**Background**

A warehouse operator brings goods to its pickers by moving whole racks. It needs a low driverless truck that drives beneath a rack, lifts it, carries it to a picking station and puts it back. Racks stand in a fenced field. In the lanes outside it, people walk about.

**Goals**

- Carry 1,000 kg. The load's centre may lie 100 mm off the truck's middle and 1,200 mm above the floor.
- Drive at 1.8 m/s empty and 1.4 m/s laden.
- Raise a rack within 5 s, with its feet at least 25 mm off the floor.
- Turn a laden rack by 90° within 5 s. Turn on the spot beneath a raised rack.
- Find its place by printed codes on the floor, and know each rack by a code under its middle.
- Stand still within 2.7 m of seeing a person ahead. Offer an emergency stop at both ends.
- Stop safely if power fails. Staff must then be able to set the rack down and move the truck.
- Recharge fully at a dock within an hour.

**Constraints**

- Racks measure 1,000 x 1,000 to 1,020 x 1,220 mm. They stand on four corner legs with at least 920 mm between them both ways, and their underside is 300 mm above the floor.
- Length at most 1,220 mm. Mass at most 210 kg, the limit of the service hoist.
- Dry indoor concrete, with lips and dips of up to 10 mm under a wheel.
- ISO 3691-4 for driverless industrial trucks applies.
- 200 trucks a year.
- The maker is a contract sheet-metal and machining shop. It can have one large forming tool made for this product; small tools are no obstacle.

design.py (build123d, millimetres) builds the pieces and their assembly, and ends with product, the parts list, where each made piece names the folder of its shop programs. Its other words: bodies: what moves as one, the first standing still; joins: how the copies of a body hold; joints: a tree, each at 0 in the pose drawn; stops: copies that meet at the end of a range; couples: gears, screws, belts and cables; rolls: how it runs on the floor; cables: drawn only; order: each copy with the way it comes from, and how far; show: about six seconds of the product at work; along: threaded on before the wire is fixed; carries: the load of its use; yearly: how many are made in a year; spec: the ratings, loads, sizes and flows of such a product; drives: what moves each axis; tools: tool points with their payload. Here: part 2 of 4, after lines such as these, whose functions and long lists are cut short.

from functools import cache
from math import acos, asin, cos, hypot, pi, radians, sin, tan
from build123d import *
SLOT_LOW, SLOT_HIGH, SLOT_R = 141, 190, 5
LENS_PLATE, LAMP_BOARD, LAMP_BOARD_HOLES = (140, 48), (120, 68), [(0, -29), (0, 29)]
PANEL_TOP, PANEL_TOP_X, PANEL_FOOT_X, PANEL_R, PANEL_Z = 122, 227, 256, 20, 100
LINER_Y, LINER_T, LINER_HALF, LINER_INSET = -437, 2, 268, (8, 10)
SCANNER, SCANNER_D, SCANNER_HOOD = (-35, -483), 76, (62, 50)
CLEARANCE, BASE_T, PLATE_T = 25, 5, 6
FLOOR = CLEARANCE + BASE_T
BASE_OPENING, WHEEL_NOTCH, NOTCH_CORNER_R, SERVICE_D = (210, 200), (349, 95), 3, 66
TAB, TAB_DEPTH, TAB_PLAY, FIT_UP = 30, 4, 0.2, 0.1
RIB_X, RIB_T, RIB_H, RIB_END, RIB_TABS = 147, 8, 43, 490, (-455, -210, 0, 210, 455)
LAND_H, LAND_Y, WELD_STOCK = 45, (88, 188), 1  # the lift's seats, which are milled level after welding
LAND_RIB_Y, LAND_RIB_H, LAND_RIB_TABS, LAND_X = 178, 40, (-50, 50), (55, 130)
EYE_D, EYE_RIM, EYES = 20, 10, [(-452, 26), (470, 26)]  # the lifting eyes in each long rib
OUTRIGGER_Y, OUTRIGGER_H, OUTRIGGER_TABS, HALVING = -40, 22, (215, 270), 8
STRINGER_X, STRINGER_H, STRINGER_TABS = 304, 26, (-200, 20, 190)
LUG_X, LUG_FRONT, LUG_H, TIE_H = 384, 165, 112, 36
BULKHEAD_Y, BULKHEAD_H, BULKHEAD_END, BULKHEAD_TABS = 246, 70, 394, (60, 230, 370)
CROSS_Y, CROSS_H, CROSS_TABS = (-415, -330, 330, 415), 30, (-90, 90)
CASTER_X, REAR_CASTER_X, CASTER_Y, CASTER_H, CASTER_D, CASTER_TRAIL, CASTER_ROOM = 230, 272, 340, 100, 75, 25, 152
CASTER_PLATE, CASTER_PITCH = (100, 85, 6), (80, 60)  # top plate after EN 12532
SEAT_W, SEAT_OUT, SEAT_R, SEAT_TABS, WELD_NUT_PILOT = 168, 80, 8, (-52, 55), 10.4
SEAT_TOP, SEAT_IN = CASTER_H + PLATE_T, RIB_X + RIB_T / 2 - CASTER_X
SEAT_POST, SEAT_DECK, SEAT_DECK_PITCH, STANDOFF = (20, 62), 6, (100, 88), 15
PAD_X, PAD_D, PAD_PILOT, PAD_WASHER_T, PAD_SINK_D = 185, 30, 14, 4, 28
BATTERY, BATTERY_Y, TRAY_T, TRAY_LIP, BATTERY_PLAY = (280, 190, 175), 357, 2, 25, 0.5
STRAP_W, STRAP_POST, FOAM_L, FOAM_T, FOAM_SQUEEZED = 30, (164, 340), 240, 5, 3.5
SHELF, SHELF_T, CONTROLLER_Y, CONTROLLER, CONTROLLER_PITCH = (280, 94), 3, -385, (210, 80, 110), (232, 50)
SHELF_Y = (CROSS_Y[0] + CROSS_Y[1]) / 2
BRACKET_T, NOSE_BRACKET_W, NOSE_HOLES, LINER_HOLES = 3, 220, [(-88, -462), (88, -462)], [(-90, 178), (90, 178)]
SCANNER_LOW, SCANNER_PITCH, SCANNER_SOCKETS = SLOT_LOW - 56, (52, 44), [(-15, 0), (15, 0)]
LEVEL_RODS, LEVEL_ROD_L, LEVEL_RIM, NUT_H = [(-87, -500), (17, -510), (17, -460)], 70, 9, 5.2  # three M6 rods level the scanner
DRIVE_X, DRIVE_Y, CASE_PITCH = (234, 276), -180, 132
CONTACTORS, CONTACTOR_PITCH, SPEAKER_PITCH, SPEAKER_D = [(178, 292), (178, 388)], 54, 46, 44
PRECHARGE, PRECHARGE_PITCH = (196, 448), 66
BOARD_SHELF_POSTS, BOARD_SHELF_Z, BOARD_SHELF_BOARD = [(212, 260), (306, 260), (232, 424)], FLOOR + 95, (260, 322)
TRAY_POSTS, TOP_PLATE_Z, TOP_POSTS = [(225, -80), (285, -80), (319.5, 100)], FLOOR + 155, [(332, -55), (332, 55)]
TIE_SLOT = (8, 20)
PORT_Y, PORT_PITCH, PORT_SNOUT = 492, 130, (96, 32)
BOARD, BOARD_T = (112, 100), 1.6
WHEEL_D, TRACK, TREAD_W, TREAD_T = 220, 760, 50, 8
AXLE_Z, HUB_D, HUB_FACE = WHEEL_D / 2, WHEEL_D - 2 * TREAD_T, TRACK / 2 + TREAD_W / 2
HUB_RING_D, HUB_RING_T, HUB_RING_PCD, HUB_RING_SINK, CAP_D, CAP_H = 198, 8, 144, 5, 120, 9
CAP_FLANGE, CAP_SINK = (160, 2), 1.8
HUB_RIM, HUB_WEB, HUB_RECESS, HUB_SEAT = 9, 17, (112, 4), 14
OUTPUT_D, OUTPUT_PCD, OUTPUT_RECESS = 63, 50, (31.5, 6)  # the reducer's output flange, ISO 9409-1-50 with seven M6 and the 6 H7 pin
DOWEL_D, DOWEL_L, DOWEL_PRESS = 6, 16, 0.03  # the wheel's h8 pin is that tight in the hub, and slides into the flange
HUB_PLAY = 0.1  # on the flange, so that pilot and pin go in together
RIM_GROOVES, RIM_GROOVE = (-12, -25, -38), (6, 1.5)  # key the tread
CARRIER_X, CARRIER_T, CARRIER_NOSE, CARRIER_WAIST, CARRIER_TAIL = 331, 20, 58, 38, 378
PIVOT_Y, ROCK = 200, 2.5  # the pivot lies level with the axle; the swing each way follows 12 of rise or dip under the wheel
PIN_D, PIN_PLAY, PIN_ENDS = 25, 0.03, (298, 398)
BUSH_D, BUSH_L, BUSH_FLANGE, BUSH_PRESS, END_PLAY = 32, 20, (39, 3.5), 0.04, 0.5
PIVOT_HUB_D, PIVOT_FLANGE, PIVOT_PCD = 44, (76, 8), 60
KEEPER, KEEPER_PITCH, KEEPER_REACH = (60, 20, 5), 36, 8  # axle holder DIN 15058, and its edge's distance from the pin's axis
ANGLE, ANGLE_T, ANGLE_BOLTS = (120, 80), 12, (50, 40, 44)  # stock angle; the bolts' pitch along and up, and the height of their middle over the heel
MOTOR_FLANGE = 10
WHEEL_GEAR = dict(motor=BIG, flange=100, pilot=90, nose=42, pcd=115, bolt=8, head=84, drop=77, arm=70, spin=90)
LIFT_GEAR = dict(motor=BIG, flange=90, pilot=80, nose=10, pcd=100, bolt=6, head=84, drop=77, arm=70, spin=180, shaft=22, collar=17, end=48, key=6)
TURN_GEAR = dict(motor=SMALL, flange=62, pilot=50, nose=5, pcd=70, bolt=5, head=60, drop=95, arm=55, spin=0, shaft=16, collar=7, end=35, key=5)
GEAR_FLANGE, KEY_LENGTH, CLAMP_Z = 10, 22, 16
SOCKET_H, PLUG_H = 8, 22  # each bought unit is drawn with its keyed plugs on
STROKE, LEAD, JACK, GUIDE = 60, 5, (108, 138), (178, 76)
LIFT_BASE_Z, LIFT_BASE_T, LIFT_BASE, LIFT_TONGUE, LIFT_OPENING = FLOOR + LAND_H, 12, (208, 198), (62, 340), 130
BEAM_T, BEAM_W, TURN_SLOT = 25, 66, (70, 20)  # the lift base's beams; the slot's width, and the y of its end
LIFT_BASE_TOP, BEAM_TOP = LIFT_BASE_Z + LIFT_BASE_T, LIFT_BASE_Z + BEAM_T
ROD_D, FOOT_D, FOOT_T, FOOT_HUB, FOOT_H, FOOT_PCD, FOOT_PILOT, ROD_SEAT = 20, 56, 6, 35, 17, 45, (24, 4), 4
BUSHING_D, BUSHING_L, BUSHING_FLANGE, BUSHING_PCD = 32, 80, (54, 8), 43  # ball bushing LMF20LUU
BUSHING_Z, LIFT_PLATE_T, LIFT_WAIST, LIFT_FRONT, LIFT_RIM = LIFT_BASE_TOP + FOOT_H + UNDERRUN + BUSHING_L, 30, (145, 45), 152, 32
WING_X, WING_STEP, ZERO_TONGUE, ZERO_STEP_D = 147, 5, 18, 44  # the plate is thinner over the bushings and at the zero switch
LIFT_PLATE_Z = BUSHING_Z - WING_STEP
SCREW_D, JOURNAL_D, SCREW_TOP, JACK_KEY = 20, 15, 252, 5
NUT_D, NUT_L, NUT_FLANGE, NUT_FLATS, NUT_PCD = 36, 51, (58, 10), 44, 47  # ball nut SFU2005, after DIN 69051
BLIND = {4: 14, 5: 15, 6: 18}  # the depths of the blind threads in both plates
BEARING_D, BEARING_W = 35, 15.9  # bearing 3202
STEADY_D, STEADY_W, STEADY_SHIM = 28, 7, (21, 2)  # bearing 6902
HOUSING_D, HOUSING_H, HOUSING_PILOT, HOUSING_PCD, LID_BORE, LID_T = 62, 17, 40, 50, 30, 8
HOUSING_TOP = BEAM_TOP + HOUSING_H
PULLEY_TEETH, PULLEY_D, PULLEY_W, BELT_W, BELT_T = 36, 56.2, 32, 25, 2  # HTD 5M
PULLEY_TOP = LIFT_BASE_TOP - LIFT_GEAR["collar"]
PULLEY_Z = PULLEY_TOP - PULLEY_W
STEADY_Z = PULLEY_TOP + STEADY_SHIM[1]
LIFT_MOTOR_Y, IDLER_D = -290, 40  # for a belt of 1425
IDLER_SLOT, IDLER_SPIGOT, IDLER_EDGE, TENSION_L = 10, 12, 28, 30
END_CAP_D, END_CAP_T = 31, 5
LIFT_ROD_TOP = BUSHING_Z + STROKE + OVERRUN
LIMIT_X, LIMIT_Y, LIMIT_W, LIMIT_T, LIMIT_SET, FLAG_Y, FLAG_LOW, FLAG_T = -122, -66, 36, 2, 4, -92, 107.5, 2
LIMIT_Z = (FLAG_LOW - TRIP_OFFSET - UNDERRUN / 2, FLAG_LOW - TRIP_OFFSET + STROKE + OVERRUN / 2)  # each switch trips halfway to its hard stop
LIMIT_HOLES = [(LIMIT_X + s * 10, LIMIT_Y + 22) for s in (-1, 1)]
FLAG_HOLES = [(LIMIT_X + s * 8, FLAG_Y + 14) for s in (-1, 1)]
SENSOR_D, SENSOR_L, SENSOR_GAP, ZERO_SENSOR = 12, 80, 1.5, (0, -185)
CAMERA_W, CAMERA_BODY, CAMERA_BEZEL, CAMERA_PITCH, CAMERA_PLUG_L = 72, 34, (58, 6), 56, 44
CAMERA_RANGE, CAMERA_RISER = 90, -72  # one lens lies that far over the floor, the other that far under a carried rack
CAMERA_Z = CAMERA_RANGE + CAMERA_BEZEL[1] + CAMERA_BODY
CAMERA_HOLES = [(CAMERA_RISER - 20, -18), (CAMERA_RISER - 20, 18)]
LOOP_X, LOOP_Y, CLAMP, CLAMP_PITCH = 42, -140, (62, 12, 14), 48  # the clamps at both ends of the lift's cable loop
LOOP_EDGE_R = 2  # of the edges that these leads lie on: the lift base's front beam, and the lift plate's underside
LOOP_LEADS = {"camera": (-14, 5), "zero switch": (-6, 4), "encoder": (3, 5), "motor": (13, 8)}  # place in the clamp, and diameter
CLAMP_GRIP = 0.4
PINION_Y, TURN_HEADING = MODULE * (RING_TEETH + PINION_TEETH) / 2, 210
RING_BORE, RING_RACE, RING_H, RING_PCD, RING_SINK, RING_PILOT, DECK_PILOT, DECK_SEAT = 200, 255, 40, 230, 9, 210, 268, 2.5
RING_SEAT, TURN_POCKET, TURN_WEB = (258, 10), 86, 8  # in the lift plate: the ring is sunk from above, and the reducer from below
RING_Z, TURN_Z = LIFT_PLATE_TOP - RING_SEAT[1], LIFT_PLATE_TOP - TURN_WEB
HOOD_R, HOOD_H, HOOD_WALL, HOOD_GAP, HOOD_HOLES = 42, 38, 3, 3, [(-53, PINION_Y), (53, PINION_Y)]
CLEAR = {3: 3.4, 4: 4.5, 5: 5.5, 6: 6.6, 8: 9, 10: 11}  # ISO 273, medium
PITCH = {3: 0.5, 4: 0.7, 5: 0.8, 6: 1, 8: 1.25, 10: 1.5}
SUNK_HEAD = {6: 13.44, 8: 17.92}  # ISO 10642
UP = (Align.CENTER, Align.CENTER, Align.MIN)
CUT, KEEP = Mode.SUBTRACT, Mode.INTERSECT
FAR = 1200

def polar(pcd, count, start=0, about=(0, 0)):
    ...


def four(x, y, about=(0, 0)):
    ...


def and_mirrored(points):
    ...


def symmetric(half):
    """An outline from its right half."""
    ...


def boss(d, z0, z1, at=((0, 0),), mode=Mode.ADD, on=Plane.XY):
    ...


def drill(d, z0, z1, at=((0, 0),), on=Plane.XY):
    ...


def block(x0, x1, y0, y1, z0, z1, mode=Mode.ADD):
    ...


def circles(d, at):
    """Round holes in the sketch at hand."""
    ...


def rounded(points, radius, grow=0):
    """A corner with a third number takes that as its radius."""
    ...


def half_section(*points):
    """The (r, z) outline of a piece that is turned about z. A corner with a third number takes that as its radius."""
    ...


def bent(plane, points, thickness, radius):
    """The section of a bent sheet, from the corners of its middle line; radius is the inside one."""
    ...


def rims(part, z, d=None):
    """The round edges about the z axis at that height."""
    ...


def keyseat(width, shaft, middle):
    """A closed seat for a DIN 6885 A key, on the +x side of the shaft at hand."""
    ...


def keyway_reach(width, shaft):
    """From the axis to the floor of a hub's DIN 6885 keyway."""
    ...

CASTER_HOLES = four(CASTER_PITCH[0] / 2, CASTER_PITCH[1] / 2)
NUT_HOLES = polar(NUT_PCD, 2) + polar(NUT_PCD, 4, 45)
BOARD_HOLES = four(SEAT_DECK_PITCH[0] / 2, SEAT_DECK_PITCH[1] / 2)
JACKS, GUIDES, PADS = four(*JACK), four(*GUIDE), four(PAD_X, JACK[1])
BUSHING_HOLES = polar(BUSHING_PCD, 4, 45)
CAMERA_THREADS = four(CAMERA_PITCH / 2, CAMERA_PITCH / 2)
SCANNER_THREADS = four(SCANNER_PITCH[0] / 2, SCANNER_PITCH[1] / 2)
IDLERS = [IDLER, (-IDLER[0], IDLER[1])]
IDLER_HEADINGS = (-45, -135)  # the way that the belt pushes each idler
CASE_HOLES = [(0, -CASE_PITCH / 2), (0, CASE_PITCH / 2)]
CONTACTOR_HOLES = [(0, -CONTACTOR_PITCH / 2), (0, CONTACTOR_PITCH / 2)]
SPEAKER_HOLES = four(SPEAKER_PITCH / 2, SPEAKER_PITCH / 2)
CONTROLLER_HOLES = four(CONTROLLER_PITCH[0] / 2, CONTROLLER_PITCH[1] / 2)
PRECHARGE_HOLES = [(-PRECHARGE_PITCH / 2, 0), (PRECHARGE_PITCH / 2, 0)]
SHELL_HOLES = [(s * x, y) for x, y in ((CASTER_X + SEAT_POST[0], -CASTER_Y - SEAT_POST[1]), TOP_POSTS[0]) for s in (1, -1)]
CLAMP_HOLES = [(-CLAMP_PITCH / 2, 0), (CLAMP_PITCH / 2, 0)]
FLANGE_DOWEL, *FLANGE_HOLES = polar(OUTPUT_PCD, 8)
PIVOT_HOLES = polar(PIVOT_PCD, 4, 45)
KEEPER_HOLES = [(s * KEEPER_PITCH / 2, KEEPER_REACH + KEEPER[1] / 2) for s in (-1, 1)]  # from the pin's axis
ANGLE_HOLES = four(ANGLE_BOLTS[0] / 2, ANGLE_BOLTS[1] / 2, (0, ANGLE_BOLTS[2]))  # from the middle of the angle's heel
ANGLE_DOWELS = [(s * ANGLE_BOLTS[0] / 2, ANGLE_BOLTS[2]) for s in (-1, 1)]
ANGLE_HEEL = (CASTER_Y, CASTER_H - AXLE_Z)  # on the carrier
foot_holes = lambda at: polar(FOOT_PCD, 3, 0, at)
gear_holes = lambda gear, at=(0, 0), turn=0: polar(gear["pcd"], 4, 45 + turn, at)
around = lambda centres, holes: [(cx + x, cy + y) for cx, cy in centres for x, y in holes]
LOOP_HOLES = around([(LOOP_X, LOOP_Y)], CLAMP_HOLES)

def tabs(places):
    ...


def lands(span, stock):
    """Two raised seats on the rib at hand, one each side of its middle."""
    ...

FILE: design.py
def make_long_rib(stock=0):
    """As high as the seat beside the front caster, and low under the lift, which stands on its two lands. Each end has an eye for a shackle."""
    tall, near, far = SEAT_TOP - FLOOR, CASTER_Y - SEAT_W / 2, CASTER_Y + SEAT_W / 2
    eye, ear = EYES[1][0], EYES[1][1] + EYE_D / 2 + EYE_RIM
    with BuildPart() as rib:
        with BuildSketch() as outline:
            Polygon((RIB_END, 0), (RIB_END, ear), (eye - EYE_D, ear), (CROSS_Y[3] + 10, CROSS_H - 6), (CROSS_Y[2], CROSS_H + 4), (BULKHEAD_Y + 20, RIB_H), (-near + 13, RIB_H),
                    (-near - 4, tall), (-far, tall), (-RIB_END, 20), (-RIB_END, 0), align=None)
            fillet([v for v in outline.vertices() if v.Y > 0], 6)
            lands(LAND_Y, stock)
            circles(EYE_D, EYES)
            tabs(RIB_TABS)
        extrude(amount=RIB_T)
    return rib.part


def make_land_rib(stock=0):
    """Joins the long ribs just behind the belt, and gives each rear jack a second land."""
    half = RIB_X - RIB_T / 2 - FIT_UP
    with BuildPart() as rib:
        with BuildSketch():
            Polygon(*symmetric([(half - 6, 0), (half, 6), (half, LAND_RIB_H)]), align=None)
            lands(LAND_X, stock)
            tabs(LAND_RIB_TABS)
        extrude(amount=RIB_T)
    return rib.part


def make_cross_rib():
    with BuildPart() as rib:
        with BuildSketch():
            half = RIB_X - RIB_T / 2 - FIT_UP
            Polygon(*symmetric([(half - 6, 0), (half, 6), (half, CROSS_H)]), align=None)
            tabs(CROSS_TABS)
        extrude(amount=PLATE_T)
    return rib.part


def rocker_stop(y, edge):
    """How high over the base plate a rib meets the carrier at the end of its swing; there the carrier's lower edge lies that far under the axle."""
    return round(AXLE_Z - FLOOR - edge / cos(radians(ROCK)) - abs(y - PIVOT_Y) * tan(radians(ROCK)), 2)


def make_outrigger():
    """Braces the stringer under the gearmotor, and is halved into it. Its tip stops the wheel's fall."""
    root, end, stop = RIB_X + RIB_T / 2 + FIT_UP, WHEEL_NOTCH[0] - 2, rocker_stop(OUTRIGGER_Y - PLATE_T / 2, CARRIER_NOSE)
    with BuildPart() as rib:
        with BuildSketch():
            Polygon((root + 6, 0), (end, 0), (end, stop), (CARRIER_X - 4, stop), (STRINGER_X + 10, OUTRIGGER_H), (root + 60, OUTRIGGER_H), (root + 10, RIB_H - 2), (root, RIB_H - 2), (root, 6), align=None)
            with Locations((STRINGER_X, HALVING)):
                Rectangle(RIB_T + 2 * TAB_PLAY, OUTRIGGER_H, align=(Align.CENTER, Align.MIN), mode=CUT)
            tabs(OUTRIGGER_TABS)
        extrude(amount=PLATE_T)
    return rib.part


def make_bulkhead():
    """Carries the rockers' pivots across the frame, and straddles the long ribs. Each carrier swings in a notch, whose floor stops the wheel's rise.
    The cross loom is tied to the slots along its top."""
    with BuildPart() as rib:
        with BuildSketch():
            Rectangle(2 * BULKHEAD_END, BULKHEAD_H, align=(Align.CENTER, Align.MIN))
            with Locations(*and_mirrored([(CARRIER_X + CARRIER_T / 2, rocker_stop(BULKHEAD_Y + PLATE_T / 2, CARRIER_WAIST))])):
                Rectangle(CARRIER_T + 8, BULKHEAD_H, align=(Align.CENTER, Align.MIN), mode=CUT)
            with Locations(*and_mirrored([(RIB_X, 0)])):
                Rectangle(RIB_T + 2 * TAB_PLAY, 2 * (RIB_H + FIT_UP), mode=CUT)
            with Locations((0, BULKHEAD_H - 22)), GridLocations(100, 0, 5, 1):
                SlotOverall(TIE_SLOT[1], TIE_SLOT[0], mode=CUT)
            tabs([s * x for x in BULKHEAD_TABS for s in (-1, 1)])
        extrude(amount=PLATE_T)
    return rib.part


LUG_BACK, PIN_AT = BULKHEAD_Y - PLATE_T / 2 - FIT_UP, (PIVOT_Y, AXLE_Z - FLOOR)


def make_stringer():
    """Runs from the front caster's seat, under the reducer, to the bulkhead; its hump is the inner lug of the rocker's pivot."""
    front, hump = SEAT_W / 2 - CASTER_Y + FIT_UP, PIN_AT[1] + PIN_D
    with BuildPart() as rib:
        with BuildSketch() as outline:
            Polygon((front, 0), (LUG_BACK, 0), (LUG_BACK, BULKHEAD_H), (PIVOT_Y + 18, hump), (PIVOT_Y - 18, hump), (45, STRINGER_H), (front, STRINGER_H), align=None)
            fillet([v for v in outline.vertices() if 0 < v.X < LUG_BACK - 1], 20)
            with Locations((OUTRIGGER_Y, 0)):
                Rectangle(PLATE_T + 2 * TAB_PLAY, 2 * (HALVING + FIT_UP), mode=CUT)
            circles(PIN_D, [PIN_AT])
            tabs(STRINGER_TABS)
        extrude(amount=RIB_T)
    return rib.part


def make_pivot_lug():
    """The outer lug of a rocker's pivot. It is reamed in line with the stringer after welding."""
    with BuildPart() as lug:
        with BuildSketch() as outline:
            Polygon((LUG_FRONT, 0), (LUG_BACK, 0), (LUG_BACK, BULKHEAD_H), (2 * PIVOT_Y - LUG_FRONT, LUG_H), (LUG_FRONT, LUG_H), align=None)
            fillet(outline.vertices().group_by(Axis.Y)[-1], 10)
            circles(PIN_D, [PIN_AT])
            circles(8, around([PIN_AT], KEEPER_HOLES))
            tabs(STRINGER_TABS[-1:])
        extrude(amount=RIB_T)
    return lug.part


def make_lug_tie():
    """Closes the box of the two lugs under the carrier."""
    with BuildPart() as tie:
        with BuildSketch():
            Rectangle(LUG_X - STRINGER_X - RIB_T - 2 * FIT_UP, TIE_H, align=(Align.CENTER, Align.MIN))
            tabs([0])
        extrude(amount=PLATE_T)
    return tie.part


def make_caster_seat():
    """A raised channel over each front caster; its top also carries a shell post, and on the right the panel board."""
    y, z = (SEAT_W - PLATE_T) / 2, SEAT_TOP - PLATE_T / 2
    with BuildPart() as seat:
        extrude(bent(Plane.YZ.offset(SEAT_IN), [(-y, FLOOR), (-y, z), (y, z), (y, FLOOR)], PLATE_T, SEAT_R), amount=SEAT_OUT - SEAT_IN, dir=(1, 0, 0))
        with Locations(*[(u, v, FLOOR) for u in SEAT_TABS for v in (-y, y)]):
            Box(TAB, PLATE_T, 2 * TAB_DEPTH)
        drill(WELD_NUT_PILOT + 0.1, CASTER_H, SEAT_TOP, CASTER_HOLES)
        drill(4, CASTER_H, SEAT_TOP, around([(SEAT_DECK, 0)], BOARD_HOLES))
        drill(5, CASTER_H, SEAT_TOP, [(SEAT_POST[0], s * SEAT_POST[1]) for s in (-1, 1)])
    return seat.part


def tapped(d, depth, top, down=1, at=((0, 0),)):
    """Upright blind threads, with the drill's run-out under them."""
    for size, deep in ((d, depth), (round(d - PITCH[d] + 0.01, 1), depth + 3 * PITCH[d])):
        drill(size, *sorted((top, top - down * deep)), at)


def make_lift_pad(stock=0):
    """One pilot finds it in the base plate, the other finds the lift base."""
    top = LAND_H + LIFT_BASE_T - 1
    with BuildPart() as pad:
        boss(PAD_D, 0, LAND_H + stock)
        boss(PAD_PILOT, -TAB_DEPTH, top)
        chamfer(rims(pad, top) + rims(pad, -TAB_DEPTH), 1)
        tapped(10, 31, top)
    return pad.part


def make_battery_tray():
    y, low = BATTERY[1] / 2 + BATTERY_PLAY + TRAY_T / 2, TRAY_T / 2
    with BuildPart() as tray:
        extrude(bent(Plane.YZ, [(-y, TRAY_LIP), (-y, low), (y, low), (y, TRAY_LIP)], TRAY_T, TRAY_T), amount=BATTERY[0] / 2 - 4, both=True)
        extrude(rounded(four(80, 14), 10), amount=TRAY_T, dir=(0, 0, 1), mode=CUT)
    return tray.part


def make_controller_shelf():
    with BuildPart() as shelf:
        with BuildSketch():
            RectangleRounded(*SHELF, 5)
            RectangleRounded(170, 44, 10, mode=CUT)
            circles(3, around([(0, CONTROLLER_Y - SHELF_Y)], CONTROLLER_HOLES))
        extrude(amount=SHELF_T)
    return shelf.part


# ---------------------------------------------------------------- brackets
BATTERY_Z = FLOOR + CROSS_H + TRAY_T
STRAP_Z = BATTERY_Z + BATTERY[2] + FOAM_SQUEEZED


def make_battery_strap():
    """Presses the pack into its tray through a strip of foam, which it squeezes by 30 %."""
    leg, foot, top = BATTERY[0] / 2 + BATTERY_PLAY + BRACKET_T / 2, BOARD_SHELF_Z + BRACKET_T / 2, STRAP_Z + BRACKET_T / 2
    screw = STRAP_POST[0]
    with BuildPart() as strap:
        extrude(bent(Plane.XZ, symmetric([(screw + 10, foot), (leg, foot), (leg, top)]), BRACKET_T, BRACKET_T), amount=STRAP_W / 2, both=True)
        drill(CLEAR[5], 0, top, [(-screw, 0), (screw, 0)])
    return strap.part


def make_strap_foam():
    with BuildPart() as foam:
        Box(FOAM_L, STRAP_W, FOAM_T, align=UP)
    return foam.part


def tie_slots(centres):
    with Locations(*centres):
        SlotOverall(TIE_SLOT[1], TIE_SLOT[0], rotation=90, mode=CUT)


def make_top_plate():
    """A tray over each gearmotor: the side loom is tied to its slots, and it carries two shell posts."""
    inner, outer = LIFT_BASE[0] + 6, TOP_POSTS[0][0] + 10
    with BuildPart() as plate:
        with BuildSketch():
            add(rounded([(inner, -92), (outer - 20, -92), (outer, -70), (outer, 110), (outer - 40, 150), (inner, 150)], 8))
            tie_slots([(inner + 14 + 22 * k, y) for k in range(4) for y in (-45, 40, 125)])
            circles(CLEAR[5], TRAY_POSTS)
            circles(5, TOP_POSTS)
        extrude(amount=PLATE_T)
    return plate.part


def make_board_shelf():
    """Stands over each rear caster, clear of the rocker. It carries the power block or the distribution board, and a shell post."""
    x, front = BOARD_SHELF_BOARD[0], BULKHEAD_Y + 5
    with BuildPart() as shelf:
        with BuildSketch():
            add(rounded([(x - 58, front), (x + 56, front), (x + 56, 376), (x, 432), (x - 58, 432)], 6))
            with Locations(BOARD_SHELF_BOARD):
                RectangleRounded(76, 64, 10, mode=CUT)
            tie_slots([(x - 46, 398), (x + 16, 388)])
            circles(CLEAR[5], BOARD_SHELF_POSTS)
            circles(5, [(SHELL_HOLES[0][0], -SHELL_HOLES[0][1])])
            circles(4, around([BOARD_SHELF_BOARD], BOARD_HOLES))
        extrude(amount=PLATE_T)
    return shelf.part


def make_cable_clamp():
    """A comb that presses the four leads of the lift's loop onto the plate that it is screwed to."""
    w, thick, high = CLAMP
    with BuildPart() as clamp:
        with BuildSketch():
            Rectangle(w, high, align=(Align.CENTER, Align.MIN))
            for x, d in LOOP_LEADS.values():
                with Locations((x, 0)):
                    SlotOverall(2 * (d - CLAMP_GRIP), d, rotation=90, mode=CUT)
        extrude(amount=thick)
        drill(CLEAR[4], -high, 0, [(x, thick / 2) for x, _ in CLAMP_HOLES], on=Plane.XZ)
    return clamp.part


def make_nose_bracket():
    """Carries the slot liner. The scanner's rear rod stands in its foot, and a spanner reaches the rods' nuts through its window."""
    y, z = LINER_Y + BRACKET_T / 2, FLOOR + BRACKET_T / 2
    with BuildPart() as bracket:
        extrude(bent(Plane.YZ, [(NOSE_HOLES[0][1] - 12, z), (y, z), (y, SLOT_HIGH)], BRACKET_T, BRACKET_T), amount=NOSE_BRACKET_W / 2, both=True)
        drill(CLEAR[5], 0, FLOOR + BRACKET_T, NOSE_HOLES)
        drill(CLEAR[6], 0, FLOOR + BRACKET_T, LEVEL_RODS[2:])
        drill(3, 0, FAR, LINER_HOLES, on=Plane.XZ)
        extrude(Plane.XZ * rounded(four(88, 54, (0, 110)), 12), amount=FAR, dir=(0, -1, 0), mode=CUT)
    return bracket.part


def make_scanner_plate():
    """Lies between two nuts on each of three rods. A sixth of a turn tilts the scan plane by 0.2 degrees at most; it is set within 0.1 on the finished robot, and the nuts are locked."""
    left, (right, front), (_, back) = LEVEL_RODS
    rim = LEVEL_RIM
    with BuildPart() as plate:
        with BuildSketch():
            add(rounded([(left[0] - rim, left[1] - rim), (SCANNER[0], front - rim), (right + rim, front - rim), (right + rim, back + rim), (SCANNER[0] - SCANNER_D / 2, back + rim), (left[0] - rim, left[1] + rim)], 6))
            with Locations(SCANNER):
                SlotCenterToCenter(2 * SCANNER_SOCKETS[1][0], 20, mode=CUT)
            circles(CLEAR[4], around([SCANNER], SCANNER_THREADS))
            circles(7, LEVEL_RODS)
        extrude(amount=BRACKET_T)
    return plate.part


def make_level_rod():
    with BuildPart() as rod:
        boss(6, 0, LEVEL_ROD_L)
        chamfer(rod.edges().filter_by(GeomType.CIRCLE), 0.5)
    return rod.part


def make_camera_bracket():
    foot, arm = LIFT_BASE_TOP + BRACKET_T / 2, CAMERA_Z + BRACKET_T / 2
    with BuildPart() as bracket:
        extrude(bent(Plane.XZ, [(CAMERA_RISER - 30, foot), (CAMERA_RISER, foot), (CAMERA_RISER, arm), (CAMERA_W / 2, arm)], BRACKET_T, BRACKET_T + 1), amount=CAMERA_W / 2, both=True)
        drill(CLEAR[5], 0, FAR, CAMERA_HOLES)
        drill(CLEAR[4], 0, FAR, CAMERA_THREADS)
    return bracket.part


def make_limit_bracket():
    """Each switch is set for height in its slot, and for gap by its two nuts."""
    y, z = LIMIT_Y + LIMIT_T / 2, LIFT_BASE_TOP + LIMIT_T / 2
    with BuildPart() as bracket:
        extrude(bent(Plane.YZ.offset(LIMIT_X), [(LIMIT_Y + 32, z), (y, z), (y, LIMIT_Z[1] + 12)], LIMIT_T, LIMIT_T), amount=LIMIT_W / 2, both=True)
        drill(CLEAR[5], 0, FAR, LIMIT_HOLES)
        with BuildSketch(Plane.XZ), Locations(*[(LIMIT_X, z) for z in LIMIT_Z]):
            SlotCenterToCenter(LIMIT_SET, SENSOR_D + 0.4, rotation=90)
        extrude(amount=FAR, mode=CUT)
    return bracket.part


def make_limit_flag():
    """Its end enters the field of the lower switch just under the stroke, and leaves that of the upper one just over it."""
    y, z = FLAG_Y - FLAG_T / 2, LIFT_PLATE_Z - FLAG_T / 2
    with BuildPart() as flag:
        extrude(bent(Plane.YZ.offset(LIMIT_X), [(FLAG_Y + 24, z), (y, z), (y, FLAG_LOW)], FLAG_T, FLAG_T), amount=15, both=True)
        drill(CLEAR[4], 0, FAR, FLAG_HOLES)
    return flag.part


# ---------------------------------------------------------------- wheels and rockers
def wheel_rim():
    """The hub's outside, with the grooves that the tread fills."""
    with BuildPart() as rim:
        boss(HUB_D - 2 * RIM_GROOVE[1], -TREAD_W, 0)
        edges = [0, *[z + s * RIM_GROOVE[0] / 2 for z in RIM_GROOVES for s in (1, -1)], -TREAD_W]
        for high, low in zip(edges[::2], edges[1::2]):
            boss(HUB_D, low, high)
    return rim.part


def make_wheel_hub():
    """z = 0 is the outer face. The reducer's nose reaches into the dish, so that its bearings lie under the tread."""
    with BuildPart() as hub:
        add(wheel_rim())
        drill(HUB_D - 2 * HUB_RIM, -TREAD_W, -HUB_WEB)
        drill(OUTPUT_D + HUB_PLAY, -HUB_WEB, -HUB_SEAT)
        drill(HUB_RECESS[0], -HUB_RECESS[1], 0)
        drill(CAP_FLANGE[0] + 0.2, -CAP_SINK, 0)
        drill(32, -TREAD_W, 0)
        chamfer(rims(hub, -HUB_WEB, OUTPUT_D + HUB_PLAY) + rims(hub, -TREAD_W, HUB_D - 2 * HUB_RIM), 0.8)
        drill(CLEAR[6], -HUB_WEB, 0, FLANGE_HOLES)
        drill(DOWEL_D - DOWEL_PRESS, -HUB_WEB, 0, [FLANGE_DOWEL])
        drill(5, -HUB_WEB, 0, polar(HUB_RING_PCD, 6, 30))
    return hub.part


def make_tread():
    with BuildPart() as tread:
        boss(WHEEL_D, -TREAD_W, 0)
        fillet(tread.edges().filter_by(GeomType.CIRCLE), 4)
        add(wheel_rim(), mode=CUT)
    return tread.part


def make_hub_ring():
    with BuildPart() as ring:
        boss(HUB_RING_D, 0, HUB_RING_T)
        drill(CAP_D + 5, 0, HUB_RING_T)
        chamfer(rims(ring, HUB_RING_T, HUB_RING_D), 3)
        with Locations((0, 0, HUB_RING_T)), PolarLocations(HUB_RING_PCD / 2, 6, 30):
            CounterBoreHole(CLEAR[5] / 2, 5, HUB_RING_SINK)
    return ring.part


def make_hub_cap():
    """Its flange stands 0.2 out of the hub's recess, so that the ring's screws clamp it."""
    with BuildPart() as cap:
        boss(CAP_FLANGE[0], 0, CAP_FLANGE[1])
        boss(CAP_D, 0, CAP_H)
        chamfer(rims(cap, CAP_H), 1)
        drill(CAP_D - 8, 0, CAP_H - 3.5)
        drill(CLEAR[5], 0, CAP_H, polar(HUB_RING_PCD, 6, 30))
    return cap.part

def make_carrier(lead_in=0.8):
    """The rocker's beam. Its x runs along the robot and its y up, from the axle; both sides take the same plate"""
    nose, waist, (caster, heel) = CARRIER_NOSE, CARRIER_WAIST, ANGLE_HEEL
    rise, top = caster - CASTER_PLATE[1] / 2, heel + ANGLE[1]
    with BuildPart() as carrier:
        with BuildSketch():
            add(rounded([(-nose, -nose), (nose, -nose), (130, -waist), (BULKHEAD_Y + 14, -waist), (rise, heel), (CARRIER_TAIL, heel), (CARRIER_TAIL, top), (rise, top),
                         (BULKHEAD_Y, waist + 2), (130, waist + 2), (nose, nose), (-nose, nose)], 8))
            Circle(WHEEL_GEAR["pilot"] / 2, mode=CUT)
            circles(CLEAR[8], gear_holes(WHEEL_GEAR) + around([ANGLE_HEEL], ANGLE_HOLES))
            circles(DOWEL_D, around([ANGLE_HEEL], ANGLE_DOWELS))
            circles(PIVOT_HUB_D, [(PIVOT_Y, 0)])
            circles(8, around([(PIVOT_Y, 0)], PIVOT_HOLES))
        extrude(amount=CARRIER_T)
        if lead_in:
            chamfer([e for e in carrier.edges().filter_by(GeomType.CIRCLE) if e.radius > PIVOT_HUB_D / 2 - 1], lead_in)
    return carrier.part


def make_caster_angle():
    """Holds a rear caster beside the carrier's tail. The origin lies in the middle of its heel"""
    (wide, high), half = ANGLE, CASTER_PLATE[1] / 2
    with BuildPart() as angle:
        block(0, wide, -half, half, 0, ANGLE_T)
        block(0, ANGLE_T, -half, half, 0, high)
        drill(8, 0, ANGLE_T, around([(CARRIER_X - REAR_CASTER_X, 0)], CASTER_HOLES))
        drill(8, 0, ANGLE_T, ANGLE_HOLES, on=Plane.YZ)
        drill(DOWEL_D + 0.1, 0, ANGLE_T, ANGLE_DOWELS, on=Plane.YZ)
    return angle.part


CARRIER_FACE = CARRIER_X + CARRIER_T
HUB_ENDS = (STRINGER_X + RIB_T / 2 + END_PLAY + BUSH_FLANGE[1] - CARRIER_FACE, LUG_X - RIB_T / 2 - END_PLAY - BUSH_FLANGE[1] - CARRIER_FACE)


def make_pivot_hub():
    """Sets the two bushes far apart, against the wheel's side push. z = 0 is the carrier's outer face"""
    with BuildPart() as hub:
        boss(PIVOT_HUB_D - 0.03, *HUB_ENDS)
        boss(PIVOT_FLANGE[0], 0, PIVOT_FLANGE[1])
        drill(BUSH_D, *HUB_ENDS)
        chamfer(rims(hub, HUB_ENDS[0]) + rims(hub, HUB_ENDS[1]), 0.8)
        drill(CLEAR[8], 0, PIVOT_FLANGE[1], PIVOT_HOLES)
    return hub.part


def make_pivot_bush():
    """z = 0 is the back of its flange"""
    low = BUSH_FLANGE[1] - BUSH_L
    with BuildPart() as bush:
        boss(BUSH_D + BUSH_PRESS, low, 0)
        boss(BUSH_FLANGE[0], 0, BUSH_FLANGE[1])
        drill(PIN_D + 0.02, low, BUSH_FLANGE[1])
        chamfer(rims(bush, low) + rims(bush, BUSH_FLANGE[1], PIN_D + 0.02), 0.5)
    return bush.part


PIN_SLOT = (0, KEEPER[2] + 0.2)


def make_pivot_pin(stock=0):
    """z = 0 is the lug's outer face; the keeper lies in the slot across its top"""
    low, high = (x - LUG_X - RIB_T / 2 for x in PIN_ENDS)
    with BuildPart() as pin:
        boss(PIN_D - PIN_PLAY + 2 * stock, low, high)
        chamfer(rims(pin, low) + rims(pin, high), 1 + stock)
        block(-PIN_D, PIN_D, KEEPER_REACH - 0.2, PIN_D, *PIN_SLOT, CUT)
    return pin.part


def make_keeper():
    with BuildPart() as keeper:
        block(-KEEPER[0] / 2, KEEPER[0] / 2, KEEPER_REACH, KEEPER_REACH + KEEPER[1], 0, KEEPER[2])
        drill(CLEAR[8], 0, KEEPER[2], KEEPER_HOLES)
    return keeper.part


def make_caster_plate():
    with BuildPart() as plate:
        extrude(Pos(Z=CASTER_H) * rounded(four(CASTER_PLATE[0] / 2, CASTER_PLATE[1] / 2), 8), amount=CASTER_PLATE[2], dir=(0, 0, -1))
        boss(72, CASTER_H - 16, CASTER_H)
        drill(CLEAR[8], 0, CASTER_H, CASTER_HOLES)
    return plate.part


def make_caster_fork():
    top, axle = CASTER_H - 16, (CASTER_TRAIL, CASTER_D / 2)
    with BuildPart() as fork:
        boss(74, top - 6, top)
        extrude(Plane.YZ * rounded([(-26, top - 1), (axle[0] - 14, axle[1] - 16), (axle[0] + 18, axle[1] - 16), (34, top - 1)], 2), amount=7, both=True)
        drill(15.06, -10, 10, [axle], on=Plane.YZ)
    return fork.part


def make_caster_wheels():
    with BuildPart() as wheels:
        boss(CASTER_D, -32, 32, on=Plane.YZ)
        drill(CASTER_D, -7.3, 7.3, on=Plane.YZ)
        fillet(wheels.edges().filter_by(GeomType.CIRCLE), 3)
        drill(48, 29, 32, on=Plane.YZ)
        drill(48, -32, -29, on=Plane.YZ)
        boss(15, -32, 32, on=Plane.YZ)
    return wheels.part


# ---------------------------------------------------------------- motors and reducers
def motor_sockets(square, length):
    """The sockets for power and brake, and for the encoder; they face the motor's tail."""
    return [(-square / 6, square / 2 + 7, 62 - length), (square / 6, square / 2 + 3, 4 - length)]


def make_servo(motor):
    """Stator, brake and encoder housing. z = 0 is the mounting face, and the shaft points to +z."""
    square, length, half = motor["square"], motor["length"], motor["square"] / 2
    holes = polar(motor["pcd"], 4, 45)
    with BuildPart() as case:
        extrude(rounded(four(half, half), 5), amount=length - 30, dir=(0, 0, -1))
        with Locations(*[(x * 1.2, y * 1.2, -length) for x, y in holes]):
            Box(square / 6, square / 6, length - MOTOR_FLANGE, align=UP, mode=CUT)
        drill(2 * motor["bolt"] + 1, -length, -MOTOR_FLANGE, holes)
        boss(square - 8, -length, 30 - length)
        chamfer(rims(case, -length), 3)
        boss(motor["pilot"] - 0.04, 0, 3)
        for x, y, z in motor_sockets(square, length):
            block(x - 8, x + 8, half - 12, y + 7, z, z + 22)
            block(x - 7, x + 7, y - 6, y + 6, z - PLUG_H, z)
        drill(CLEAR[motor["bolt"]], -MOTOR_FLANGE, 0, holes)
        drill(motor["shaft"] + 0.06, 12 - length, 3)
        drill(0.55 * square + 1, 69 - length, -19)
        drill(0.7 * square + 1, 43 - length, 49 - length)
        drill(0.5 * square + 1, 17 - length, 21 - length)
    return case.part


def make_rotor(motor):
    """Shaft, magnets, brake disc and encoder disc."""
    square, length = motor["square"], motor["length"]
    with BuildPart() as rotor:
        boss(motor["shaft"], 13 - length, motor["reach"])
        chamfer(rims(rotor, motor["reach"]), 0.8)
        boss(0.55 * square, 70 - length, -20)
        boss(0.7 * square, 44 - length, 48 - length)
        boss(0.5 * square, 18 - length, 20 - length)
    return rotor.part


def motor_face(gear):
    """In a reducer: the face that takes the motor, with z along the motor's shaft."""
    return Plane((0, gear["arm"], -gear["drop"]), x_dir=(1, 0, 0), z_dir=(0, -1, 0))


def clamp_seat(gear):
    """In the motor's frame: where the screw of the input's clamp collar bears."""
    return Plane((gear["motor"]["shaft"] / 2 + 4.5, 3.5, CLAMP_Z), x_dir=(1, 0, 0), z_dir=(0, 1, 0))


def make_reducer_case(gear):
    """A bevel stage and a planetary stage. z = 0 is the mounting face, the output points to +z, and the motor stands off toward +y."""
    motor, head, drop, half = gear["motor"], gear["head"] / 2, gear["drop"], gear["motor"]["square"] / 2
    with BuildPart() as case:
        extrude(Pos(Z=-drop) * rounded(four(head, head), 6), amount=head, both=True)
        extrude(rounded(four(gear["flange"] / 2, gear["flange"] / 2), 4), amount=GEAR_FLANGE, dir=(0, 0, -1))
        boss(2 * head - 2, -drop, 0)
        boss(gear["pilot"] - 0.04, 0, gear["nose"])
        chamfer(rims(case, gear["nose"]), 1)
        boss(2 * half - 14, 0, gear["arm"], on=motor_face(gear))
        extrude(motor_face(gear) * rounded(four(half, half), 5), amount=14, dir=(0, -1, 0))
        drill(gear["bolt"], -GEAR_FLANGE, 0, gear_holes(gear))
        drill(motor["bolt"], 0, 14, polar(motor["pcd"], 4, 45), on=motor_face(gear))
        drill(motor["pilot"], 0, 3.5, on=motor_face(gear))
        drill(motor["shaft"] + 24, 0, motor["reach"] + 5, on=motor_face(gear))
        drill(8, 0, head + 10, on=Plane(motor_face(gear).location * Rot(Z=gear["spin"]) * clamp_seat(gear).location))
        drill(12.06, 0, gear["arm"], on=motor_face(gear))
        drill(gear.get("shaft", 50) + 8.06, -GEAR_FLANGE - 16, gear["nose"])
        drill(16.06, -drop - 14, 0)
    return case.part


def make_reducer_input(gear):
    """The slit collar that grips the motor's shaft, in the motor's frame."""
    motor = gear["motor"]
    with BuildPart() as hub:
        boss(motor["shaft"] + 22, 9, CLAMP_Z + 7)
        boss(motor["shaft"] + 10, 9, motor["reach"] + 4)
        boss(12, motor["reach"] + 4, gear["arm"] - 8.3)
        drill(motor["shaft"], 9, motor["reach"] + 0.5)
        block(0, 30, -0.6, 0.6, 0, motor["reach"], CUT)
        drill(7.5, 0, 20, on=clamp_seat(gear))
        drill(CLEAR[4], -3.5, 0, on=clamp_seat(gear))
        drill(4, -25, 0, on=clamp_seat(gear))
    return hub.part


WHEEL_FLANGE = HUB_FACE - HUB_SEAT - CARRIER_X
key_middle = lambda gear: gear["end"] - 4 - KEY_LENGTH / 2


def make_reducer_output(gear):
    with BuildPart() as output:
        boss(16, -gear["drop"] - 13, 0)
        if "shaft" in gear:
            boss(gear["shaft"] + 8, -GEAR_FLANGE - 15, gear["collar"])
            boss(gear["shaft"], gear["collar"], gear["end"])
            chamfer(rims(output, gear["end"]), 0.8)
            keyseat(gear["key"], gear["shaft"], key_middle(gear))
            drill(6, gear["end"] - 16, gear["end"])
        else:
            boss(58, -GEAR_FLANGE - 15, WHEEL_FLANGE)
            boss(OUTPUT_D - 0.03, gear["nose"] + 1, WHEEL_FLANGE)
            chamfer(rims(output, WHEEL_FLANGE), 0.8)
            drill(OUTPUT_RECESS[0], WHEEL_FLANGE - OUTPUT_RECESS[1], WHEEL_FLANGE)
            drill(6, WHEEL_FLANGE - 14, WHEEL_FLANGE, FLANGE_HOLES)
            drill(DOWEL_D, WHEEL_FLANGE - DOWEL_L / 2, WHEEL_FLANGE, [FLANGE_DOWEL])
    return output.part


# ---------------------------------------------------------------- lift
def tension_axis(k):
    """At the edge of the lift base, where an idler's set screw goes in; z points outward, along the idler's slot."""
    (x, y), a = IDLERS[k], radians(IDLER_HEADINGS[k])
    return Plane((x + IDLER_EDGE * cos(a), y + IDLER_EDGE * sin(a), LIFT_BASE_T / 2), x_dir=(-sin(a), cos(a), 0), z_dir=(cos(a), sin(a), 0))


def lift_base_outline():
    """Open over the floor camera, and slotted from behind for the turntable's gearmotor."""
    (x, y), (tongue, tip), (wide, end), half, a = LIFT_BASE, LIFT_TONGUE, TURN_SLOT, LIFT_OPENING / 2, radians(TURN_HEADING)
    flank = tension_axis(0).origin.X - tension_axis(0).origin.Y
    slot = lambda side, v: ((PINION_Y - v) * tan(a) - side * wide / 2 / cos(a), v)
    right = [(tongue, -tip), (tongue, tongue - flank, 10), (flank - y, -y, 10), (x, -y, 40), (x, y, 40)]
    opening = [slot(1, y), slot(1, end), (half, -half), (-half, -half), (-half, half), slot(-1, half), (*slot(-1, y), 6)]
    return rounded([*right, *opening, *symmetric(right)[len(right):]], 15)


def idler_slots():
    with BuildSketch() as slots:
        for at, heading in zip(IDLERS, IDLER_HEADINGS):
            with Locations(at):
                SlotCenterToCenter(IDLER_SLOT, IDLER_SPIGOT + 0.3, rotation=heading)
    return slots.sketch


def make_lift_base():
    """A plate with a thick beam under each pair of jacks; the pads hold the beams' ends down. The slot parts the rear beam, whose halves lie on the land rib."""
    with BuildPart() as base:
        extrude(lift_base_outline(), amount=LIFT_BASE_T, dir=(0, 0, 1))
        with BuildSketch():
            with Locations((0, JACK[1]), (0, -JACK[1])):
                Rectangle(FAR, BEAM_W)
            add(lift_base_outline(), mode=KEEP)
        extrude(amount=BEAM_T)
        fillet(base.edges().group_by(Axis.Z)[-1].filter_by(Axis.X).sort_by(Axis.Y)[:2], LOOP_EDGE_R)
        extrude(idler_slots(), amount=LIFT_BASE_T, mode=CUT)
        drill(PAD_PILOT + 1, 0, BEAM_T, PADS)
        drill(PAD_SINK_D, LIFT_BASE_T, BEAM_T, PADS)
        drill(HOUSING_PILOT, 0, BEAM_T, JACKS)
        drill(CLEAR[5], 0, BEAM_T, around(JACKS, polar(HOUSING_PCD, 4, 45)))
        drill(FOOT_PILOT[0] + 0.1, 0, LIFT_BASE_T, GUIDES)
        drill(5, 0, LIFT_BASE_T, [p for guide in GUIDES for p in foot_holes(guide)] + LIMIT_HOLES + CAMERA_HOLES)
        drill(LIFT_GEAR["pilot"], 0, LIFT_BASE_T, [(0, LIFT_MOTOR_Y)])
        drill(CLEAR[6], 0, LIFT_BASE_T, gear_holes(LIFT_GEAR, (0, LIFT_MOTOR_Y)))
        tapped(4, BLIND[4], BEAM_T, at=LOOP_HOLES)
        for k in range(2):
            drill(6, -IDLER_EDGE, 0, on=tension_axis(k))
    return base.part


def lift_plate_outline():
    """A lobe over each jack, a wing to each bushing, a nose for the turntable's reducer, and a tongue for its zero switch."""
    (jx, jy), (wx, wy), x, gy, rim = JACK, LIFT_WAIST, LIFT_BASE[0], GUIDE[1], LIFT_RIM
    flank = [(wx, wy), (x, gy - 24), (x, gy + 22), (jx + 26, jy + rim), (jx - 24, jy + rim)]
    front = [(ZERO_TONGUE, ZERO_SENSOR[1] - ZERO_TONGUE), (ZERO_TONGUE, -LIFT_FRONT), (jx - 42, -LIFT_FRONT)]
    return rounded(symmetric([*front, *[(u, -v) for u, v in reversed(flank)], *flank, (rim, PINION_Y + 50)]), 14)


def make_lift_plate():
    """Nuts and bushings are screwed to it from below, with play in their flanges; the screws are tightened last, at the top of a trial stroke."""
    top, seat = LIFT_PLATE_T, RING_Z - LIFT_PLATE_Z
    with BuildPart() as plate:
        extrude(lift_plate_outline(), amount=top, dir=(0, 0, 1))
        fillet(plate.edges().group_by(Axis.Z)[0], LOOP_EDGE_R)
        block(WING_X, FAR, -FAR, FAR, 0, WING_STEP, CUT)
        block(-FAR, -WING_X, -FAR, FAR, 0, WING_STEP, CUT)
        drill(ZERO_STEP_D, 0, WING_STEP, [ZERO_SENSOR])
        drill(SENSOR_D + 0.5, 0, top, [ZERO_SENSOR])
        drill(RING_PILOT, 0, top)
        drill(RING_SEAT[0], seat, top)
        drill(8, 0, seat, polar(RING_PCD, 8, 22.5))
        drill(TURN_POCKET, 0, top - TURN_WEB, [(0, PINION_Y)])
        drill(TURN_GEAR["pilot"], 0, top, [(0, PINION_Y)])
        drill(CLEAR[5], 0, top, gear_holes(TURN_GEAR, (0, PINION_Y), TURN_HEADING))
        drill(SCREW_D + 4, 0, top, JACKS)
        drill(END_CAP_D + 1.5, 0, top, GUIDES)
        tapped(6, BLIND[6], 0, -1, around(JACKS, NUT_HOLES))
        tapped(5, BLIND[5], WING_STEP, -1, around(GUIDES, BUSHING_HOLES))
        tapped(4, BLIND[4], 0, -1, FLAG_HOLES + LOOP_HOLES)
        tapped(4, BLIND[4], top, at=HOOD_HOLES)
    return plate.part


FOOT_THREAD, LIFT_ROD_THREAD = (8, 16), (6, 15)  # size and depth


def make_lift_rod():
    length = LIFT_ROD_TOP - LIFT_BASE_TOP - ROD_SEAT
    with BuildPart() as bar:
        boss(ROD_D, 0, length)
        chamfer(rims(bar, length) + rims(bar, 0), 1)
        tapped(*LIFT_ROD_THREAD, length)
        tapped(*FOOT_THREAD, 0, down=-1)
    return bar.part


def make_rod_foot():
    """A screw from below draws the rod onto the floor of its socket; the hub is the lower stop."""
    with BuildPart() as foot:
        boss(FOOT_D, 0, FOOT_T)
        boss(FOOT_HUB, 0, FOOT_H)
        boss(FOOT_PILOT[0], -FOOT_PILOT[1], 0)
        drill(ROD_D + 0.05, ROD_SEAT, FOOT_H)
        with Locations(Pos(Z=-FOOT_PILOT[1]) * Rot(X=180)):
            CounterSinkHole(CLEAR[8] / 2, SUNK_HEAD[8] / 2, counter_sink_angle=90)
        chamfer(rims(foot, FOOT_H) + rims(foot, FOOT_T, FOOT_D) + rims(foot, -FOOT_PILOT[1], FOOT_PILOT[0]), 0.4)
        drill(CLEAR[5], 0, FOOT_T, foot_holes((0, 0)))
    return foot.part


def make_jack_housing():
    """The upper bearing takes the load. The lower one floats in the pilot, just over the pulley, and takes the belt's pull."""
    low = STEADY_Z - BEAM_TOP
    with BuildPart() as housing:
        boss(HOUSING_D, 0, HOUSING_H)
        boss(HOUSING_PILOT - 0.04, low, 0)
        drill(STEADY_D, low, HOUSING_H)
        drill(BEARING_D, HOUSING_H - BEARING_W, HOUSING_H)
        chamfer(rims(housing, HOUSING_H) + rims(housing, low), 0.5)
        drill(CLEAR[5], 0, HOUSING_H, polar(HOUSING_PCD, 4, 45))
    return housing.part


def flat_ring(outer, inner, thickness, hole=None, holes=()):
    with BuildPart() as ring:
        boss(outer, 0, thickness)
        drill(inner, 0, thickness)
        if holes:
            drill(hole, 0, thickness, holes)
    return ring.part


def make_jack_lid():
    return flat_ring(HOUSING_D, LID_BORE, LID_T, 5, polar(HOUSING_PCD, 4, 45))


def make_jack_sleeve():
    with BuildPart() as sleeve:
        add(flat_ring(SCREW_D, JOURNAL_D + 0.1, HOUSING_TOP - BEARING_W - STEADY_Z - STEADY_W))
        chamfer(sleeve.edges().filter_by(GeomType.CIRCLE), 0.4)
    return sleeve.part


def make_end_cap():
    """Holds a pulley or the pinion on its shaft. On a lift rod it is the upper stop, and meets the bushing's flange outside its seal."""
    with BuildPart() as cap:
        boss(END_CAP_D, 0, END_CAP_T)
        with Locations((0, 0, END_CAP_T)):
            CounterSinkHole(CLEAR[6] / 2, SUNK_HEAD[6] / 2, counter_sink_angle=90)
    return cap.part


def make_bearing_inner():
    return flat_ring(24.9, JOURNAL_D, BEARING_W)


def make_bearing_outer():
    with BuildPart() as ring:
        add(flat_ring(BEARING_D, 25, BEARING_W))
        chamfer(rims(ring, 0, BEARING_D) + rims(ring, BEARING_W, BEARING_D), 0.6)
    return ring.part


def make_steady_inner():
    return flat_ring(19.2, JOURNAL_D, STEADY_W)


def make_steady_outer():
    with BuildPart() as ring:
        add(flat_ring(STEADY_D, 19.6, STEADY_W))
        chamfer(rims(ring, 0, STEADY_D) + rims(ring, STEADY_W, STEADY_D), 0.3)
    return ring.part


JACK_KEY_Z = PULLEY_Z + PULLEY_W / 2


def make_ball_screw():
    """The ball track is left plain"""
    end = PULLEY_Z + 1
    with BuildPart() as screw:
        boss(SCREW_D, HOUSING_TOP, SCREW_TOP)
        boss(JOURNAL_D, end, HOUSING_TOP)
        chamfer(rims(screw, SCREW_TOP) + rims(screw, end), 0.8)
        keyseat(JACK_KEY, JOURNAL_D, JACK_KEY_Z)
        drill(6, end, end + 16)
    return screw.part


def flanged(d, length, flange, hole, holes, bore):
    """A body that hangs from a round flange at z = 0."""
    with BuildPart() as unit:
        boss(d, -length, 0)
        boss(flange[0], -flange[1], 0)
        drill(bore, -length, 0)
        chamfer(rims(unit, -length), 0.8)
        drill(hole, -flange[1], 0, holes)
    return unit.part


def make_ball_nut():
    with BuildPart() as nut:
        add(flanged(NUT_D, NUT_L, NUT_FLANGE, CLEAR[6], NUT_HOLES, SCREW_D + 0.06))
        Box(FAR, NUT_FLATS, FAR, mode=KEEP)
    return nut.part


def make_lift_bushing():
    return flanged(BUSHING_D, BUSHING_L, BUSHING_FLANGE, CLEAR[5], BUSHING_HOLES, ROD_D + 0.04)


def make_pulley(bore, key):
    cheek = (PULLEY_W - BELT_W) / 2 - 1
    with BuildPart() as pulley:
        with BuildSketch():
            Circle(PULLEY_D / 2)
            with PolarLocations(PULLEY_D / 2 - 0.7, PULLEY_TEETH):
                Circle(1.5, mode=CUT)
        extrude(amount=PULLEY_W)
        boss(PULLEY_D + 5, 0, cheek)
        boss(PULLEY_D + 5, PULLEY_W - cheek, PULLEY_W)
        drill(bore, 0, PULLEY_W)
        block(0, keyway_reach(key, bore), -key / 2, key / 2, 0, PULLEY_W, CUT)
    return pulley.part


def make_key(width):
    """It lies along z, with its foot at x = 0."""
    with BuildPart() as key:
        with BuildSketch(Plane.YZ):
            SlotOverall(KEY_LENGTH, width, rotation=90)
        extrude(amount=width)
    return key.part


def make_belt():
    """Round the four jacks and, between two idlers, round the motor's pulley. Its back is drawn without the teeth"""
    r = PULLEY_D / 2
    x, y = JACK[0] + r, JACK[1] + r
    with BuildPart() as belt:
        with BuildSketch() as inside:
            RectangleRounded(2 * x, 2 * y, r)
            with Locations((0, LIFT_MOTOR_Y)):
                Circle(r)
                Rectangle(2 * r, -LIFT_MOTOR_Y, align=(Align.CENTER, Align.MIN))
            fillet([v for v in inside.vertices() if abs(abs(v.X) - r) < 1e-3 and abs(v.Y + y) < 1e-3], IDLER_D / 2 + BELT_T)
            room = inside.sketch
            offset(amount=BELT_T)
            add(room, mode=CUT)
        extrude(amount=BELT_W / 2, both=True)
    return belt.part


IDLER_TOP = LIFT_BASE_TOP - 1


def make_idler_hub():
    """Its spigot slides in a slot of the lift base, where a set screw pushes it into the belt."""
    with BuildPart() as hub:
        boss(17, PULLEY_Z, LIFT_BASE_Z)
        boss(24, PULLEY_TOP - 1.9, LIFT_BASE_Z)
        boss(24, PULLEY_Z, PULLEY_Z + 1.9)
        boss(IDLER_SPIGOT, LIFT_BASE_Z, IDLER_TOP)
        drill(8, IDLER_TOP - 33, IDLER_TOP)
    return hub.part


def make_idler_roller():
    with BuildPart() as roller:
        boss(IDLER_D, PULLEY_Z + 2, PULLEY_TOP - 2)
        drill(17.06, 0, PULLEY_TOP)
    return roller.part


# ---------------------------------------------------------------- electrics
def circuit_board(size, hole, holes):
    with BuildPart() as board:
        with BuildSketch():
            RectangleRounded(*size, 3)
            circles(hole, holes)
        extrude(amount=BOARD_T)
    return board.part


def make_lamp_board():
    return circuit_board(LAMP_BOARD, 3.2, LAMP_BOARD_HOLES)


def make_panel_board():
    return circuit_board(BOARD, 4.3, BOARD_HOLES)


def make_distribution_board():
    return circuit_board(BOARD, 4.3, BOARD_HOLES)


# Sockets of the boards and of the bought units, each in its own piece's x and y
LAMP_SOCKET = (0, 2)
PANEL_SOCKETS = {"24 V": (-34, -40), "CAN": (-14, -40), "speaker": (8, -40), "button 1": (-30, 40), "button 2": (-10, 40), "button 3": (10, 40),
                 "lamp 1": (46, -27), "lamp 2": (46, -9), "lamp 3": (46, 9), "lamp 4": (46, 27)}
DISTRIBUTION_SOCKETS = {"in": (0, -38)} | {name: (15 * k - 45, 26) for k, name in enumerate(("controller", "safety", "drive 1", "drive 2", "drive 3", "drive 4", "panel"))}
DRIVE_SOCKETS = {name: (16 * (k % 2) - 10, 12 * k - 48) for k, name in enumerate(("safety", "24 V", "bus in", "bus out", "switch 1", "switch 2", "encoder", "48 V", "motor"))} | {"rescue": (6, -53)}
CHOPPER_SOCKETS = {"48 V": (-2, 30)}
CONVERTER_SOCKETS = {"plus": (0, -40), "minus": (0, -10), "out": (0, 40)}
SAFETY_SOCKETS = {name: (22 * (k % 3) - 22, 19 * (k // 3) - 48) for k, name in enumerate(
    ("scanner", "stop 1", "edge 1", "CAN", "drive 4", "drive 3", "drive 1", "drive 2", "24 V", "stop 2", "edge 2", "reset", "release", "K1", "K2", "precharge"))}
CONTROLLER_SOCKETS = {name: (24 * k - 72, 16) for k, name in enumerate(("panel", "24 V", "camera 1", "camera 2", "scanner", "CAN", "safety"))}
ANTENNAS = [(-92, -20), (92, -20)]
POWER_STUDS = {"fuse in": (-38, 22), "fuse out": (-38, -22), "minus": (38, 28), "plus": (38, -28)}
POWER_SOCKETS = {name: (26 * (k % 2) - 13, 26 * (k // 2) - 26) for k, name in enumerate(("drive 1", "drive 2", "drive 3", "drive 4", "aux plus", "aux minus"))} | {"chopper": (38, -9), "precharge": (38, 9)}
PRECHARGE_SOCKETS = {"in": (-18, 0), "out": (0, 0), "relay": (18, 0)}
BATTERY_SOCKETS = {"plus": (1, 60, 140), "minus": (1, -60, 140), "CAN": (-1, -60, 140), "key": (-1, 60, 140)}
CHARGE_SOCKET, CHARGE_PLUG = (60, 140), (26, 38, 45)  # in the pack's rear face; the angled plug's diameter, the height of its outlet, and its length
CASE = {"drive": (36, 122, 92), "converter": (50, 118, 70), "safety": (68, 118, 85), "chopper": (36, 122, 80)}
PLUG_TOP = SOCKET_H + PLUG_H
POWER_BLOCK_H, PRECHARGE_H, SPEAKER_H = 22, 20, 28
PORT_GLAND = (-30, BATTERY_Y + BATTERY[1] / 2 + CHARGE_PLUG[1] - PORT_Y, PANEL_Z - FLOOR + 40)


def sockets(points, z, size=13):
    """Each with its plug on; the plug's latch keys it."""
    with Locations(*[(x, y, z) for x, y in points]):
        Box(size, size, SOCKET_H, align=UP)
        Box(size - 3, size - 3, PLUG_TOP, align=UP)
        with Locations((0, size / 2 - 1.5)):
            Box(4, 3, PLUG_TOP - 8, align=UP)


def footed_case(size, points, fins):
    w, length, high = size
    with BuildPart() as case:
        block(-w / 2, w / 2, -length / 2, length / 2, 0, high)
        block(-w / 2, w / 2, -CASE_PITCH / 2 - 5, CASE_PITCH / 2 + 5, 0, 3)
        with Locations((w / 2, 0, 10)), GridLocations(0, 100 / fins, 1, fins):
            Box(14 if fins > 6 else 2, 5, high, align=UP, mode=CUT)
        sockets(points.values(), high)
        drill(CLEAR[4], 0, 3, CASE_HOLES)
    return case.part


def make_servo_drive():
    return footed_case(CASE["drive"], DRIVE_SOCKETS, 12)


def make_converter():
    return footed_case(CASE["converter"], CONVERTER_SOCKETS, 10)


def make_safety_controller():
    return footed_case(CASE["safety"], SAFETY_SOCKETS, 4)


def make_brake_chopper():
    return footed_case(CASE["chopper"], CHOPPER_SOCKETS, 12)


def make_precharge_unit():
    with BuildPart() as case:
        extrude(rounded(four(PRECHARGE_PITCH / 2 + 6, 14), 5), amount=3, dir=(0, 0, 1))
        block(-27, 27, -14, 14, 0, PRECHARGE_H)
        sockets(PRECHARGE_SOCKETS.values(), PRECHARGE_H)
        drill(CLEAR[4], 0, 3, PRECHARGE_HOLES)
    return case.part


def make_controller():
    w, deep, high = CONTROLLER
    with BuildPart() as case:
        block(-w / 2, w / 2, -deep / 2, deep / 2, 0, high)
        block(-w / 2 - 20, w / 2 + 20, -deep / 2 + 6, deep / 2 - 6, 0, 3)
        with Locations((0, -deep / 2, 10)), GridLocations(12, 0, 16, 1):
            Box(7, 16, high, align=UP, mode=CUT)
        sockets(CONTROLLER_SOCKETS.values(), high)
        boss(6, high, high + 6, ANTENNAS)
        drill(CLEAR[3], 0, 3, CONTROLLER_HOLES)
    return case.part


def make_antenna():
    with BuildPart() as antenna:
        Cone(5.5, 4, 36, align=UP)
        fillet(rims(antenna, 36), 3)
        drill(6, 0, 6.5)
    return antenna.part


def make_battery():
    w, deep, high = BATTERY
    with BuildPart() as pack:
        Box(w, deep, high, align=UP)
        fillet(pack.edges(), 4)
        with Locations((-80, 45, high - 14), (80, 45, high - 14)):
            Box(90, 26, 14, align=UP, mode=CUT)
        for side, y, z in BATTERY_SOCKETS.values():
            boss(18, *sorted((0, side * (w / 2 + SOCKET_H))), [(y, z)], on=Plane.YZ)
            boss(14, *sorted((0, side * (w / 2 + PLUG_TOP))), [(y, z)], on=Plane.YZ)
        (x, z), (d, out, length) = CHARGE_SOCKET, CHARGE_PLUG
        boss(d, -deep / 2 - out - d / 2, 0, [CHARGE_SOCKET], on=Plane.XZ)
        boss(d - 6, x - length, x, [(deep / 2 + out, z)], on=Plane.YZ)
    return pack.part


def make_power_block():
    with BuildPart() as unit:
        extrude(rounded(four(BOARD[0] / 2, BOARD[1] / 2), 5), amount=4, dir=(0, 0, 1))
        block(-48, 48, -37, 37, 4, POWER_BLOCK_H)
        block(-45, -31, -14, 14, POWER_BLOCK_H, POWER_BLOCK_H + SOCKET_H)
        boss(13, POWER_BLOCK_H, POWER_BLOCK_H + PLUG_TOP, POWER_STUDS.values())
        sockets(POWER_SOCKETS.values(), POWER_BLOCK_H, 15)
        drill(CLEAR[4], 0, 4, BOARD_HOLES)
    return unit.part


CONTACTOR_H, CONTACTOR_STUDS = 58, {"near": (-8, -11), "far": (-8, 11), "coil": (10, 9), "link": (10, -9)}  # the link is a small tab on the near stud's bar


def make_contactor():
    with BuildPart() as contactor:
        extrude(rounded(four(20, CONTACTOR_PITCH / 2 + 6), 8), amount=3, dir=(0, 0, 1))
        boss(44, 0, CONTACTOR_H)
        boss(11, CONTACTOR_H, CONTACTOR_H + PLUG_TOP, CONTACTOR_STUDS.values())
        drill(CLEAR[4], 0, 3, CONTACTOR_HOLES)
    return contactor.part


def make_speaker():
    with BuildPart() as speaker:
        extrude(rounded(four(28, 28), 5), amount=3, dir=(0, 0, 1))
        revolve(half_section((0, 0), (24, 0), (24, 5), (15, 16), (15, SPEAKER_H), (0, SPEAKER_H)))
        Cone(21, 7, 10, align=UP, mode=CUT)
        drill(CLEAR[4], 0, 3, SPEAKER_HOLES)
    return speaker.part
